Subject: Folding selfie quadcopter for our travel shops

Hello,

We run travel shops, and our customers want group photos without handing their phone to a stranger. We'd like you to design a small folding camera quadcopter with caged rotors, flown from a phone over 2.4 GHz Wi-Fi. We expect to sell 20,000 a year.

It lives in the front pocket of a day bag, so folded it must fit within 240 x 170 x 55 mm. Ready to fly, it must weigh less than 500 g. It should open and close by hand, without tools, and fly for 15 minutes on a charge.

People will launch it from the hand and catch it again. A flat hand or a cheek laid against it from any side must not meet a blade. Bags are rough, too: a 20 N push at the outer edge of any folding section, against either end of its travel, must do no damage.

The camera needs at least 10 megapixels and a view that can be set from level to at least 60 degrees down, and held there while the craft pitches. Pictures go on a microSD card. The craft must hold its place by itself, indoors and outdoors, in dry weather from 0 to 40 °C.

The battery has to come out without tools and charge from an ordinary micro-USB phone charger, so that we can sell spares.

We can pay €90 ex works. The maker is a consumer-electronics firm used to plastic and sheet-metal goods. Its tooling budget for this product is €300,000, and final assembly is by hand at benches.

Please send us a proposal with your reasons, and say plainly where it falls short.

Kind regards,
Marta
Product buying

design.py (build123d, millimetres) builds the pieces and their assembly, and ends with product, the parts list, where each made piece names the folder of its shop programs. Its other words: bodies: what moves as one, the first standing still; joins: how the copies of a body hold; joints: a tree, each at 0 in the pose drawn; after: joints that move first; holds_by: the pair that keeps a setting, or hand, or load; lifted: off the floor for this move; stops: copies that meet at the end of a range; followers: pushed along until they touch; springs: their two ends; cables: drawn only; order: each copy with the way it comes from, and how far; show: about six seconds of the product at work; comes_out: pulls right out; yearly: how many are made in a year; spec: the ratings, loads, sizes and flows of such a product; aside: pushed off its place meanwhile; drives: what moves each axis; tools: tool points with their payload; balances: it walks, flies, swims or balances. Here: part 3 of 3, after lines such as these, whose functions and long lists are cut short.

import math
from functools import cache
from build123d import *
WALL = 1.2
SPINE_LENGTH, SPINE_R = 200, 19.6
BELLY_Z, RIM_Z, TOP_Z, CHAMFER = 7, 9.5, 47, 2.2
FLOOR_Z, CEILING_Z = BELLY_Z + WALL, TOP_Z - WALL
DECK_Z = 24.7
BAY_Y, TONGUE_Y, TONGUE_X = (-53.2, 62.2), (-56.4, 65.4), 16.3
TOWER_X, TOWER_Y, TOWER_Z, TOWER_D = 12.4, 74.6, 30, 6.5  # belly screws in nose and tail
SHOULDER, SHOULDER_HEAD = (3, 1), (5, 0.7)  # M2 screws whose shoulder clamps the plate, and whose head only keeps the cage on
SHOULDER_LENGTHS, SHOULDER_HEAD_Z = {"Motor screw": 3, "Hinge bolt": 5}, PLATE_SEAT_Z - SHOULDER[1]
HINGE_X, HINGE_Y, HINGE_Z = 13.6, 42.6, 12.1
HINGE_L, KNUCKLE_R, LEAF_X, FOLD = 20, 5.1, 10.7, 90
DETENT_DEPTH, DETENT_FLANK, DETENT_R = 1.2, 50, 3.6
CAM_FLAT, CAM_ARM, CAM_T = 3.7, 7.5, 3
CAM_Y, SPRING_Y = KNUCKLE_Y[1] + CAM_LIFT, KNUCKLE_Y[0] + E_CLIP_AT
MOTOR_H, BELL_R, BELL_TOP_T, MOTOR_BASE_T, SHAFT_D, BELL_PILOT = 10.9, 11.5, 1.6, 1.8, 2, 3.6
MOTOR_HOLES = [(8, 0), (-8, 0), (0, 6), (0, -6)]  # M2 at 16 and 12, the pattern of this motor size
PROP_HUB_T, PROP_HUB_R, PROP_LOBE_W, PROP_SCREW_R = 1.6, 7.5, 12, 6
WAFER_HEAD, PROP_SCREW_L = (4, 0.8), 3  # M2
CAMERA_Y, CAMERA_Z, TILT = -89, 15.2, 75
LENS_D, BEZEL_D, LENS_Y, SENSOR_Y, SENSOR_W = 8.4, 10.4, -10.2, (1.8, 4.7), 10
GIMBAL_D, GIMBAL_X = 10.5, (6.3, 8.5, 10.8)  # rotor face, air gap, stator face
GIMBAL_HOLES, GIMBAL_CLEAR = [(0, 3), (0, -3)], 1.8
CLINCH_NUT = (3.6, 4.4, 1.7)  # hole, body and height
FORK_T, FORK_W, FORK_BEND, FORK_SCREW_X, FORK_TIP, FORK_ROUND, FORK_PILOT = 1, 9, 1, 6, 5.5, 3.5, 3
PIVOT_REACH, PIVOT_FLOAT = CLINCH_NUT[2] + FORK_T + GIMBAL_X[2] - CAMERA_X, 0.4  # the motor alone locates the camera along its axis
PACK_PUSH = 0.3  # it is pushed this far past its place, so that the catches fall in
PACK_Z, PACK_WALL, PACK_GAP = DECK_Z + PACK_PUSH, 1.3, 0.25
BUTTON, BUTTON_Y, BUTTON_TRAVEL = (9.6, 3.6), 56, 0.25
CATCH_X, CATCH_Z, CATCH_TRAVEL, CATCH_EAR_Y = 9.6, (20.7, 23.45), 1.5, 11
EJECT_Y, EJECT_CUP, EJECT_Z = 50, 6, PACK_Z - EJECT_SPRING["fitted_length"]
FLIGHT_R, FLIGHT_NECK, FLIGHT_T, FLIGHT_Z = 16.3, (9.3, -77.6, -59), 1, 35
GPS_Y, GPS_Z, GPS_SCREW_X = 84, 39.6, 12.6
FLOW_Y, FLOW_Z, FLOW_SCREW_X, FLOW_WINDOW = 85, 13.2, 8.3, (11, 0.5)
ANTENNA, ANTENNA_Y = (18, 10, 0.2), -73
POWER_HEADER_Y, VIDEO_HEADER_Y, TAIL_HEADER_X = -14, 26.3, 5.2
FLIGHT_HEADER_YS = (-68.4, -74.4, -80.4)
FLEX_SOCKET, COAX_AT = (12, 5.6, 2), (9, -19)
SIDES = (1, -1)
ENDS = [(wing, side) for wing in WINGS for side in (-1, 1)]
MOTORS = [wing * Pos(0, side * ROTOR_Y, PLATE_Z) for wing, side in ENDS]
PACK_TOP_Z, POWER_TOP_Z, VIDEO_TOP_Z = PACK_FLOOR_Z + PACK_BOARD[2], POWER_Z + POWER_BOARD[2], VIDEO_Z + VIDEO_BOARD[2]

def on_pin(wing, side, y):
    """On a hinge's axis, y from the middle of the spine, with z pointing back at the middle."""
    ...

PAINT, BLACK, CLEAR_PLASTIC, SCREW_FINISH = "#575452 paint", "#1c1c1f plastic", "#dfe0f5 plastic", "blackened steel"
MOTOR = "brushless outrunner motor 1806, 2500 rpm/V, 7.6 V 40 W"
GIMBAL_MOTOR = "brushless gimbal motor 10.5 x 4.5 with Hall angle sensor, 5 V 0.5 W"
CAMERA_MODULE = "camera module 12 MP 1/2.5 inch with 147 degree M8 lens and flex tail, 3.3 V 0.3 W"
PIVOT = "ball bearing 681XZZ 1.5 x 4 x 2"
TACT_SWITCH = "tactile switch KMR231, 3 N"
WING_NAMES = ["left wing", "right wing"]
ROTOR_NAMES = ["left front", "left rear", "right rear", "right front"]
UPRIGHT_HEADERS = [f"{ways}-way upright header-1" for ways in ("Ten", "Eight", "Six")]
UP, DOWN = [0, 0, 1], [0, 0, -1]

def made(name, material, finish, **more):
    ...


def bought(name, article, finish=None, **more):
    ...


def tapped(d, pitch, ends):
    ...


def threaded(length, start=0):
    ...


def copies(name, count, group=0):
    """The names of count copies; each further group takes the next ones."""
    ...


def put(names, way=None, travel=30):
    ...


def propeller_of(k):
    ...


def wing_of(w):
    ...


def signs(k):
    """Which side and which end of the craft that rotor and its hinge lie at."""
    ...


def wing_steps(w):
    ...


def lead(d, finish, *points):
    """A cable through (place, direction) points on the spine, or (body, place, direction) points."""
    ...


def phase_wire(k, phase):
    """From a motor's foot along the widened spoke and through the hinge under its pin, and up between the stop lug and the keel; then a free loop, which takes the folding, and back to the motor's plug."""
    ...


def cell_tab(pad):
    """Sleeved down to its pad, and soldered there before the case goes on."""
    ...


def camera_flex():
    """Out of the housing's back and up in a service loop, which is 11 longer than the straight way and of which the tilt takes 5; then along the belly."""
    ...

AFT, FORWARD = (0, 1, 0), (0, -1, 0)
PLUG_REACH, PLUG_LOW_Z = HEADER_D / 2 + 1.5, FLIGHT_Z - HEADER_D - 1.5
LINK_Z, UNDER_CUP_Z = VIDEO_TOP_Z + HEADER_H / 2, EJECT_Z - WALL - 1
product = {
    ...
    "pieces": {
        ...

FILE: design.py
        **made("Detent cam", "acetal (POM)", "white plastic"), **made("Detent spring", "spring steel", "steel"),
        **made("Propeller CW", "PA6-GF30", BLACK), **made("Propeller CCW", "PA6-GF30", BLACK),
        **made("Camera left", "ABS", PAINT), **made("Camera right", "ABS", PAINT),
        **made("Gimbal fork", "aluminium 5052-H32", "aluminium"),
        **made("Power board", "FR4", "green"), **made("Video board", "FR4", "green"), **made("Flight board", "FR4", "green"), **made("Pack board", "FR4", "green"),
        **made("Heat spreader", "aluminium 5052-H32", "aluminium"), **made("Thermal pad", "silicone", "pink rubber"), **made("Flow window", "PC", "clear"),
        **bought("Motor stator", MOTOR, "dark grey paint", material="aluminium", grams=6.5, threads=tapped(2, 0.4, [((x, y, 0), (x, y, MOTOR_BASE_T)) for x, y in MOTOR_HOLES])),
        **bought("Motor winding", MOTOR, "copper", material="copper", grams=3),
        **bought("Motor bearing", MOTOR, "steel", material="steel", grams=0.2),
        **bought("Motor bell", MOTOR, "black paint", material="steel", grams=8, threads=tapped(2, 0.4, [((0, side * PROP_SCREW_R, MOTOR_H), (0, side * PROP_SCREW_R, MOTOR_H - BELL_TOP_T)) for side in SIDES])),
        **bought("Gimbal stator", GIMBAL_MOTOR, "black paint", material="aluminium", grams=0.9, threads=tapped(1.6, 0.35, [((GIMBAL_X[2], y, z), (GIMBAL_X[1] + 0.05, y, z)) for y, z in GIMBAL_HOLES])),
        **bought("Gimbal rotor", GIMBAL_MOTOR, "steel", material="steel", grams=0.9, threads=tapped(1.6, 0.35, [((GIMBAL_X[0], y, z), (GIMBAL_X[1], y, z)) for y, z in GIMBAL_HOLES])),
        **bought("Pivot inner ring", PIVOT, "steel", material="steel", grams=0.05), **bought("Pivot outer ring", PIVOT, "steel", material="steel", grams=0.09),
        **bought("Pivot screw", "slotted pan head screw M2 with 1.5 dog point and locking patch", "steel", material="steel", grams=0.2, threads=threaded(PIVOT_REACH - PIVOT_FLOAT)),
        **bought("Camera module", CAMERA_MODULE, BLACK, material="plastic", grams=2.2), **bought("Camera lens", CAMERA_MODULE, "#3a2414 plastic", material="glass", grams=0.1),
        **bought("Cell", "lithium polymer pouch cell 743498 with sleeved offset tabs, one of each hand, 3.8 V 2900 mAh, 15C", "aluminium", grams=52),  # the lower cell has its minus outboard, the upper its plus
        **bought("Battery socket", "seven-blade battery socket, 3 mm pitch, 15 A a blade", BLACK, material="plastic", grams=1.4),
        **bought("Battery plug", "seven-blade battery plug, 3 mm pitch, 15 A a blade", "gold", material="brass", grams=1.1),
        **bought("Motor socket", "three-pole wire-to-board socket, lying, with keyed and latched plug, 2.5 mm pitch, 10 A", "white plastic", material="plastic", grams=0.6),
        **bought("Ten-way header", "JST SH header SM10B with plug", "white plastic", grams=0.3), **bought("Ten-way upright header", "JST SH header BM10B with plug", "white plastic", grams=0.3),
        **bought("Power switch", TACT_SWITCH, "steel", grams=0.02), **bought("Switch plunger", TACT_SWITCH, BLACK, grams=0.005),

        **bought("Eight-way header", "JST SH header SM08B with plug", "white plastic", grams=0.25), **bought("Six-way header", "JST SH header SM06B with plug", "white plastic", grams=0.2),
        **bought("Seven-way header", "JST SH header SM07B with plug", "white plastic", grams=0.22),
        **bought("Eight-way upright header", "JST SH header BM08B with plug", "white plastic", grams=0.25), **bought("Six-way upright header", "JST SH header BM06B with plug", "white plastic", grams=0.2),
        **bought("Antenna socket", "U.FL socket with plug", "gold", grams=0.05), **bought("Flex socket", "flex connector FH12-16S, 0.5 mm pitch", "white plastic", grams=0.25),
        **bought("Card socket", "microSD socket DM3AT, push-push", "steel", grams=0.5), **bought("Memory card", "microSD card 32 GB class 10", BLACK, grams=0.25),
        **bought("Camera processor", "4K camera processor with memory, QFN-88, 1.5 W", BLACK, grams=0.3),
        **bought("Satellite module", "GPS and GLONASS receiver with 18 mm patch antenna and compass, 5 V 0.2 W", "#c9b79c plastic", grams=8),
        **bought("Flow module", "optical flow sensor module PMW3901, 3.3 V 0.03 W", "green plastic", grams=1),
        **bought("Antenna", "self-adhesive flexible antenna 2.4 GHz", BLACK, grams=0.2),
        **bought("Grommet", "M2 damping grommet 4.6 x 4 with spacer sleeve, for flight boards", "blue rubber", material="silicone", grams=0.05),
        **bought("Hinge clip", "DIN6799 2.3"), **bought("Hinge nut", "ISO4032 M2"),
        **{name: entry for screw, length in SHOULDER_LENGTHS.items() for name, entry in
           bought(screw, f"low head shoulder screw M2x{length}, shoulder 3 x 1, with locking patch", SCREW_FINISH, material="steel", grams=0.13 + 0.02 * length, threads=threaded(length, SHOULDER[1])).items()},
        **bought("Propeller screw", f"wafer head screw M2x{PROP_SCREW_L} with locking patch", SCREW_FINISH, material="steel", grams=0.13, threads=threaded(PROP_SCREW_L)),
        **bought("Clinch nut", "miniature self-clinching nut M2 for 1 mm sheet, with knurled shank", "steel", material="steel", grams=0.15, threads=tapped(2, 0.4, [((0, 0, -FORK_T), (0, 0, CLINCH_NUT[2]))])),
        **bought("Fork screw", "ISO7045 M2x4"), **bought("Gimbal screw", "ISO7045 M1.6x3"),  # both set with threadlocker
        **bought("Belly screw", "TAPPING 2x8", SCREW_FINISH),
        **bought("Board screw", "TAPPING 1.7x5"), **bought("Catch screw", "TAPPING 1.7x4"), **bought("Grommet screw", "TAPPING 1.7x8"),
        **bought("Grille screw", "TAPPING 1.7x8", SCREW_FINISH), **bought("Cap screw", "TAPPING 1.7x8", SCREW_FINISH),
    },
    "bodies": {
        "spine": ["Spine shell-1"],
        **{name: wing_of(w) for w, name in enumerate(WING_NAMES)},
        **{f"{name} rotor": [f"Motor bell-{k + 1}", propeller_of(k), *copies("Propeller screw", 2, k)] for k, name in enumerate(ROTOR_NAMES)},
        **{f"{name} cam": [f"Detent cam-{k + 1}"] for k, name in enumerate(ROTOR_NAMES)},
        "camera": ["Camera left-1", "Camera right-1", "Camera module-1", "Camera lens-1", "Gimbal rotor-1", *copies("Gimbal screw", 2), "Pivot outer ring-1"],
        "left catch": ["Battery catch-1"], "right catch": ["Battery catch-2"],
        "battery": ["Battery case-1", "Battery floor-1", *copies("Cell", 2), *copies("Cell tape", 2), "Cell insulator-1", *copies("Cell cushion", 2), "Pack board-1", "Battery socket-1", "Power switch-1"],
        "button": ["Power button-1", "Switch plunger-1"],
    },
    "joins": [
        ["Nose light-1", "Spine shell-1", "glue"], ["Antenna-1", "Spine shell-1", "glue"], ["Flow window-1", "Belly-1", "glue"],
        ["Heat spreader-1", "Belly-1", "glue"],  # backed with transfer adhesive
        *[[name, "Spine shell-1", "press"] for name in copies("Eject spring", 2)],
        ["Thermal pad-1", "Heat spreader-1", "glue"],  # it clings by its own tack
        *[[name, "Power board-1", "solder"] for name in ("Battery plug-1", "Ten-way header-1", *copies("Motor socket", 4))],
        *[[name, "Video board-1", "solder"] for name in ("Eight-way header-1", "Six-way header-1", "Seven-way header-1", "Antenna socket-1", "Flex socket-1", "Card socket-1", "Camera processor-1")],
        *[[name, "Flight board-1", "solder"] for name in UPRIGHT_HEADERS],
        *[[name, "Pack board-1", "solder"] for name in ("Battery socket-1", "Power switch-1")],
        ["Memory card-1", "Card socket-1", "press"],  # the socket's latch and spring contacts hold it, and a push throws it out
        *[[name, "Flight board-1", "snap"] for name in copies("Grommet", 4)],  # squeezed through the hole
        ["Camera left-1", "Camera right-1", "glue"], ["Camera module-1", "Camera left-1", "glue"], ["Camera lens-1", "Camera module-1", "glue"], ["Pivot outer ring-1", "Camera right-1", "glue"],
        *[[name, "Gimbal fork-1", "press"] for name in copies("Clinch nut", 3)],  # clinched: the sheet flows into the shank's knurl and groove
        ["Battery floor-1", "Battery case-1", "weld"],  # ultrasonic, on a ridge that melts away
        ["Pack board-1", "Battery floor-1", "glue"], ["Cell insulator-1", "Battery floor-1", "glue"], *[[name, "Cell-2", "glue"] for name in copies("Cell cushion", 2)],
        ["Cell tape-1", "Cell insulator-1", "glue"], ["Cell-1", "Cell tape-1", "glue"], ["Cell tape-2", "Cell-1", "glue"], ["Cell-2", "Cell tape-2", "glue"],
        *[[f"Grille-{w + 1}", f"Cage-{w + 1}", "snap"] for w in range(2)],
        *[[f"Wire cover-{k + 1}", f"Cage-{k // 2 + 1}", "snap"] for k in range(4)],
        *[[f"Hinge {half}-{k + 1}", f"Hinge pin-{k + 1}", "clamp"] for k in range(4) for half in ("base", "cap")],
        *[[f"Hinge clip-{k + 1}", f"Hinge pin-{k + 1}", "snap"] for k in range(4)],
    ],
    "joints": [
        *[{"name": f"{name} fold", "type": "hinge", "on": "spine", "moves": f"{name} wing", "at": [side * HINGE_X, 0, HINGE_Z], "axis": [0, side, 0], "range": [0, FOLD], "lifted": True,
           "holds_by": [f"Detent cam-{2 * w + 1}", f"Hinge base-{2 * w + 1}"]} for w, (name, side) in enumerate(zip(("left", "right"), SIDES))],  # both hinges of a wing have a detent; one is named
        *[{"name": f"{name} rotor", "type": "hinge", "on": WING_NAMES[k // 2], "moves": f"{name} rotor", "at": list(MOTORS[k].position), "axis": UP if k % 2 else DOWN} for k, name in enumerate(ROTOR_NAMES)],
        {"name": "camera pitch", "type": "hinge", "on": "spine", "moves": "camera", "at": [0, CAMERA_Y, CAMERA_Z], "axis": [1, 0, 0], "range": [0, TILT]},
        *[{"name": f"{name} detent", "type": "slide", "on": "spine", "moves": f"{name} cam", "at": list(on_pin(*ENDS[k], CAM_Y).position), "axis": [0, signs(k)[1], 0], "range": [0, DETENT_DEPTH]}
          for k, name in enumerate(ROTOR_NAMES)],
        *[{"name": f"{name} catch", "type": "slide", "on": "spine", "moves": f"{name} catch", "at": [side * SPINE_R, 0, sum(CATCH_Z) / 2], "axis": [-side, 0, 0], "range": [0, CATCH_TRAVEL]}
          for name, side in zip(("left", "right"), SIDES)],
        {"name": "battery lift", "type": "slide", "on": "spine", "moves": "battery", "at": [0, 0, PACK_Z], "axis": UP, "range": [-PACK_PUSH, 30], "comes_out": True, "holds_by": ["Battery catch-1", "Battery floor-1"],
         "after": {"left catch": CATCH_TRAVEL, "right catch": CATCH_TRAVEL}},
        {"name": "power button", "type": "slide", "on": "battery", "moves": "button", "at": [0, BUTTON_Y, TOP_Z], "axis": DOWN, "range": [0, BUTTON_TRAVEL], "holds_by": ["Switch plunger-1", "Power switch-1"]},
    ],
    "stops": [
        *[{"joint": f"{name} fold", "at": at, "between": [f"{part}-{2 * w + k}", other]} for w, name in enumerate(("left", "right")) for k in (1, 2)
          for at, part, other in ((0, "Hinge cap", "Spine shell-1"), (FOLD, "Hinge cap", "Spine shell-1"), (FOLD, "Hinge base", "Belly-1"))],
        *[{"joint": f"{name} catch", "at": at, "between": [f"Battery catch-{k + 1}", "Spine shell-1"]} for k, name in enumerate(("left", "right")) for at in (0, CATCH_TRAVEL)],
        {"joint": "battery lift", "at": -PACK_PUSH, "between": ["Battery floor-1", "Spine shell-1"]},
        *[{"joint": "power button", "at": at, "between": ["Switch plunger-1", "Power switch-1"]} for at in (0, BUTTON_TRAVEL)],
    ],
    "followers": [{"joint": f"{name} detent", "between": [f"Detent cam-{k + 1}", f"Hinge base-{k + 1}"], "toward": -1} for k, name in enumerate(ROTOR_NAMES)],
    "springs": [
        *[{"copy": f"Detent spring-{k + 1}", "from": [WING_NAMES[k // 2], list(on_pin(*ENDS[k], SPRING_Y).position)], "to": [f"{name} cam", list(on_pin(*ENDS[k], CAM_Y + CAM_T).position)]}
          for k, name in enumerate(ROTOR_NAMES)],
        *[{"copy": f"Catch spring-{k + 1}", "from": ["spine", [side * WALL / 2, 0, sum(CATCH_Z) / 2]], "to": [f"{name} catch", [side * CATCH_X, 0, sum(CATCH_Z) / 2]]}
          for k, (name, side) in enumerate(zip(("left", "right"), SIDES))],
        *[{"copy": f"Eject spring-{k + 1}", "from": ["spine", [0, side * EJECT_Y, EJECT_Z]], "to": ["battery", [0, side * EJECT_Y, PACK_Z]]} for k, side in enumerate(SIDES)],
    ],
    "drives": [  # a rotor motor gives 3.8 mN m an ampere: rated at 5.2 A, and for a moment of speeding up at 9.5 A
        *[{"joint": f"{name} rotor", "by": [f"Motor stator-{k + 1}", f"Motor bell-{k + 1}"], "rated": 0.02, "peak": 0.036, "speed": 108000} for k, name in enumerate(ROTOR_NAMES)],
        {"joint": "camera pitch", "by": ["Gimbal stator-1", "Gimbal rotor-1"], "rated": 0.001, "peak": 0.003, "speed": 60},
    ],
    "tools": [{"on": "Camera lens-1", "at": [0, CAMERA_Y + LENS_Y, CAMERA_Z], "payload_kg": 0}],
    "balances": True,
    # Rails. Pack 7.6 V, 22 A rated and 39 A at the peak: cells (43 A), tabs, pack board (40 A fuse, protection, on-off transistors), three blades a pole (45 A), power board.
    #   The pack board's USB charger fills and balances both cells to 4.35 V; its controller shows the charge on the lamp, and sends cell volts and warmth on the middle blade.
    #   5 V, 1 A: converter on the power board; over the power lead to the flight board, and on over the link lead to the video board and the satellite module.
    #   3.3 V, 0.1 A: regulator on the power board, for the speed controllers and the current amplifier.
    #   3.3 V, 0.5 A: regulator on the flight board, for controller, gyroscope, barometer, Hall sensor and nose lamp.
    #   3.3 V and 1.2 V, 2 A each at most: converters on the video board, for processor, radio, card, camera and flow module.
    # Each rotor motor: its own sensorless controller, six 50 A transistors and a shunt that limits it to 9.5 A, on the power board; three 22 AWG wires through its hinge to a keyed 10 A plug.
    # Battery: the power board's divider and current amplifier reach two analogue inputs of the flight board over the power lead; it warns at 7.1 V and lands at 6.8 V.
    # Gimbal motor and its Hall sensor: three-phase driver and analogue input of the flight board, by the gimbal lead.
    # Camera: flex to the video board. Satellite module and compass: six-way tail lead, passed on over the link lead. Flow module: its own seven-way lead. Antenna: coax.
    # Stop: the flight controller drops the speed controllers' common run line in the power lead; the button switches the pack's output off.
    "cables": [
        *[phase_wire(k, phase) for k in range(4) for phase in range(3)],
        *[cell_tab(pad) for pad in range(4)],
        lead(1.8, "black rubber", ((0, POWER_HEADER_Y - PLUG_REACH, POWER_TOP_Z + 1.9), FORWARD), ((0, -36, POWER_TOP_Z + 1.9), FORWARD), ((0, -46, UNDER_CUP_Z), FORWARD), ((0, -55, UNDER_CUP_Z), FORWARD),
             ((0, -64.5, 22.5), (0, -1, 1.1)), ((0, FLIGHT_HEADER_YS[0], PLUG_LOW_Z), UP)),  # power lead
        lead(1.6, "grey rubber", ((0, -VIDEO_HEADER_Y - PLUG_REACH, LINK_Z), FORWARD), ((0, -56, LINK_Z), FORWARD), ((5.5, -66, LINK_Z + 1.5), (0.2, -1, 0.4)), ((5.3, -73.5, 21.5), (-0.2, -0.3, 1)),
             ((0, FLIGHT_HEADER_YS[1], PLUG_LOW_Z), UP)),  # link lead
        lead(1, "white rubber", ((0, FLIGHT_HEADER_YS[2], PLUG_LOW_Z), DOWN), ((4, FLIGHT_HEADER_YS[2], PLUG_LOW_Z - 4), (1, 0, 0)), ((7, CAMERA_Y + 7.5, PLUG_LOW_Z - 4), (1, -0.3, 0)),
             ((GIMBAL_X[2] - 0.3, CAMERA_Y + 6.5, CAMERA_Z + 6), (0, -0.3, -1)), ((GIMBAL_X[2] - 0.3, CAMERA_Y + 4.4, CAMERA_Z + 2.4), (0, -0.8, -0.6))),  # gimbal lead
        camera_flex(),
        lead(1.4, "black rubber", ((0, GPS_Y - 7, GPS_Z), DOWN), ((0, 58, LINK_Z), FORWARD), ((0, 42, LINK_Z), FORWARD), ((TAIL_HEADER_X, VIDEO_HEADER_Y + PLUG_REACH, LINK_Z), FORWARD)),  # tail lead
        lead(1.4, "grey rubber", ((-3, FLOW_Y - 3, FLOW_Z + 0.8), UP), ((-4, FLOW_Y - 3, TOWER_Z - 4), UP), ((-4, TOWER_Y + 1, TOWER_Z + 2.5), FORWARD), ((-4, TONGUE_Y[1] + 4, TOWER_Z - 4), DOWN),
             ((-0.5, 57, LINK_Z + 2.5), FORWARD), ((0, 42, LINK_Z + 2.5), FORWARD), ((-TAIL_HEADER_X, VIDEO_HEADER_Y + PLUG_REACH, LINK_Z), FORWARD)),  # flow lead, with a loop that lets the belly lift off
        lead(0.8, "black rubber", ((ANTENNA[0] / 2 - 0.2, ANTENNA_Y + ANTENNA[1] / 2 - 1, CEILING_Z - 0.7), AFT), ((9.5, -64.5, CEILING_Z - 1), (0.3, 1, -0.2)), ((12, -61, FLIGHT_Z + 2), DOWN),
             ((10, -60.5, DECK_Z - 3), (-0.7, 0, -0.5)), ((3, -60.5, DECK_Z + 6), (-1, 0, 0.2)), ((-5, -61, DECK_Z + 1), DOWN), ((-1, -57, LINK_Z + 2), (0.5, 1, 0)), ((0, -42, LINK_Z + 2), AFT),
             ((COAX_AT[0] - 1.5, -30, LINK_Z + 0.3), (0.3, 1, 0)), ((COAX_AT[0], COAX_AT[1] - 1.2, LINK_Z + 0.2), AFT)),  # antenna coax, with a loop that lets it be plugged in before the board is laid in
    ],
    "order": [
        put("Spine shell-1"), put("Nose light-1", UP), put("Antenna-1", DOWN, 45), put("Satellite module-1", DOWN, 45), put(copies("Board screw", 2, 3), DOWN, 45),
        *[{"put": [f"Battery catch-{k + 1}"], "path": [[-side * CATCH_TRAVEL, 0, 0], [0, 0, -25]]} for k, side in enumerate(SIDES)],
        put(copies("Catch spring", 2), DOWN), put("Catch plate-1", DOWN), put(copies("Catch screw", 2), DOWN), put(copies("Eject spring", 2), UP),
        {"group": "power", "steps": [put("Power board-1"), put(["Battery plug-1", "Ten-way header-1", *copies("Motor socket", 4)], UP)]}, put("@power", DOWN), put(copies("Board screw", 4), DOWN),
        {"group": "camera", "steps": [put("Camera left-1"), put(["Gimbal rotor-1", "Gimbal stator-1"], (1, 0, 0)), put(copies("Gimbal screw", 2), (-1, 0, 0)),
                                      put(["Camera module-1", "Camera lens-1"], (-1, 0, 0)), put("Camera right-1", (-1, 0, 0)), put(["Pivot outer ring-1", "Pivot inner ring-1"], (-1, 0, 0))]},
        {"group": "fork", "steps": [put("Gimbal fork-1"), put("Clinch nut-1", (-1, 0, 0)), put(["Clinch nut-2", "Clinch nut-3"], DOWN)]},
        {"group": "flight", "steps": [put("Flight board-1"), put(UPRIGHT_HEADERS, DOWN), put(copies("Grommet", 4), UP),
                                      put("@fork", DOWN), put(copies("Fork screw", 2), UP), put("@camera", DOWN), put(copies("Gimbal screw", 2, 1), (1, 0, 0)), put("Pivot screw-1", (-1, 0, 0))]},
        put("@flight", DOWN, 45), put(copies("Grommet screw", 4), DOWN, 45),
        *[step for w, name in enumerate(WING_NAMES) for step in ({"group": name, "steps": wing_steps(w)}, put(f"@{name}", DOWN, 45))],  # with the shell upside down in a nest that also carries the wings; the motors are then plugged in
        {"group": "video", "steps": [put("Video board-1"), put(["Eight-way header-1", "Six-way header-1", "Seven-way header-1", "Antenna socket-1"], UP), put(["Flex socket-1", "Card socket-1", "Camera processor-1"], DOWN), put("Memory card-1", (-1, 0, 0))]},
        {"group": "belly", "steps": [put("Belly-1"), put("Flow window-1", UP), put("Flow module-1", UP), put(copies("Board screw", 2, 2), UP), put("Heat spreader-1", UP), put("Thermal pad-1", UP)]},
        put("@video", DOWN, 45), put("@belly", DOWN, 45), put(copies("Belly screw", 8), DOWN, 45),
        {"group": "pack board", "steps": [put("Pack board-1"), put("Battery socket-1", DOWN), put(["Power switch-1", "Switch plunger-1"], UP)]},
        {"group": "pack lid", "steps": [put("Battery case-1"), put("Power button-1", DOWN)]},
        {"group": "pack", "steps": [put("Battery floor-1"), *[put(name, UP) for name in ("@pack board", "Cell insulator-1", "Cell tape-1", "Cell-1", "Cell tape-2", "Cell-2", copies("Cell cushion", 2), "@pack lid")]]},  # the tabs are soldered in the open, behind the cells
        {**put("@pack", UP), "aside": {f"Battery catch-{k + 1}": [-side * CATCH_TRAVEL, 0, 0] for k, side in enumerate(SIDES)}},
    ],
    "show": [
        {"move": {"left fold": FOLD, "right fold": FOLD}, "seconds": 1.2},
        {"move": {"left fold": 0, "right fold": 0}, "seconds": 1.2},
        {"move": {"power button": BUTTON_TRAVEL}, "seconds": 0.2},
        {"move": {"power button": 0}, "light": True, "seconds": 0.2},
        {"move": {**{f"{name} rotor": 1800 for name in ROTOR_NAMES}, "camera pitch": TILT}, "seconds": 1.8, "steady": True},
        {"move": {**{f"{name} rotor": 3600 for name in ROTOR_NAMES}, "camera pitch": 0}, "seconds": 1.8, "steady": True},
    ],
    "spec": {"size": [263, 215, 47], "grams": 445, "volts": 7.6, "watts": 96, "run_hours": 0.2},
}
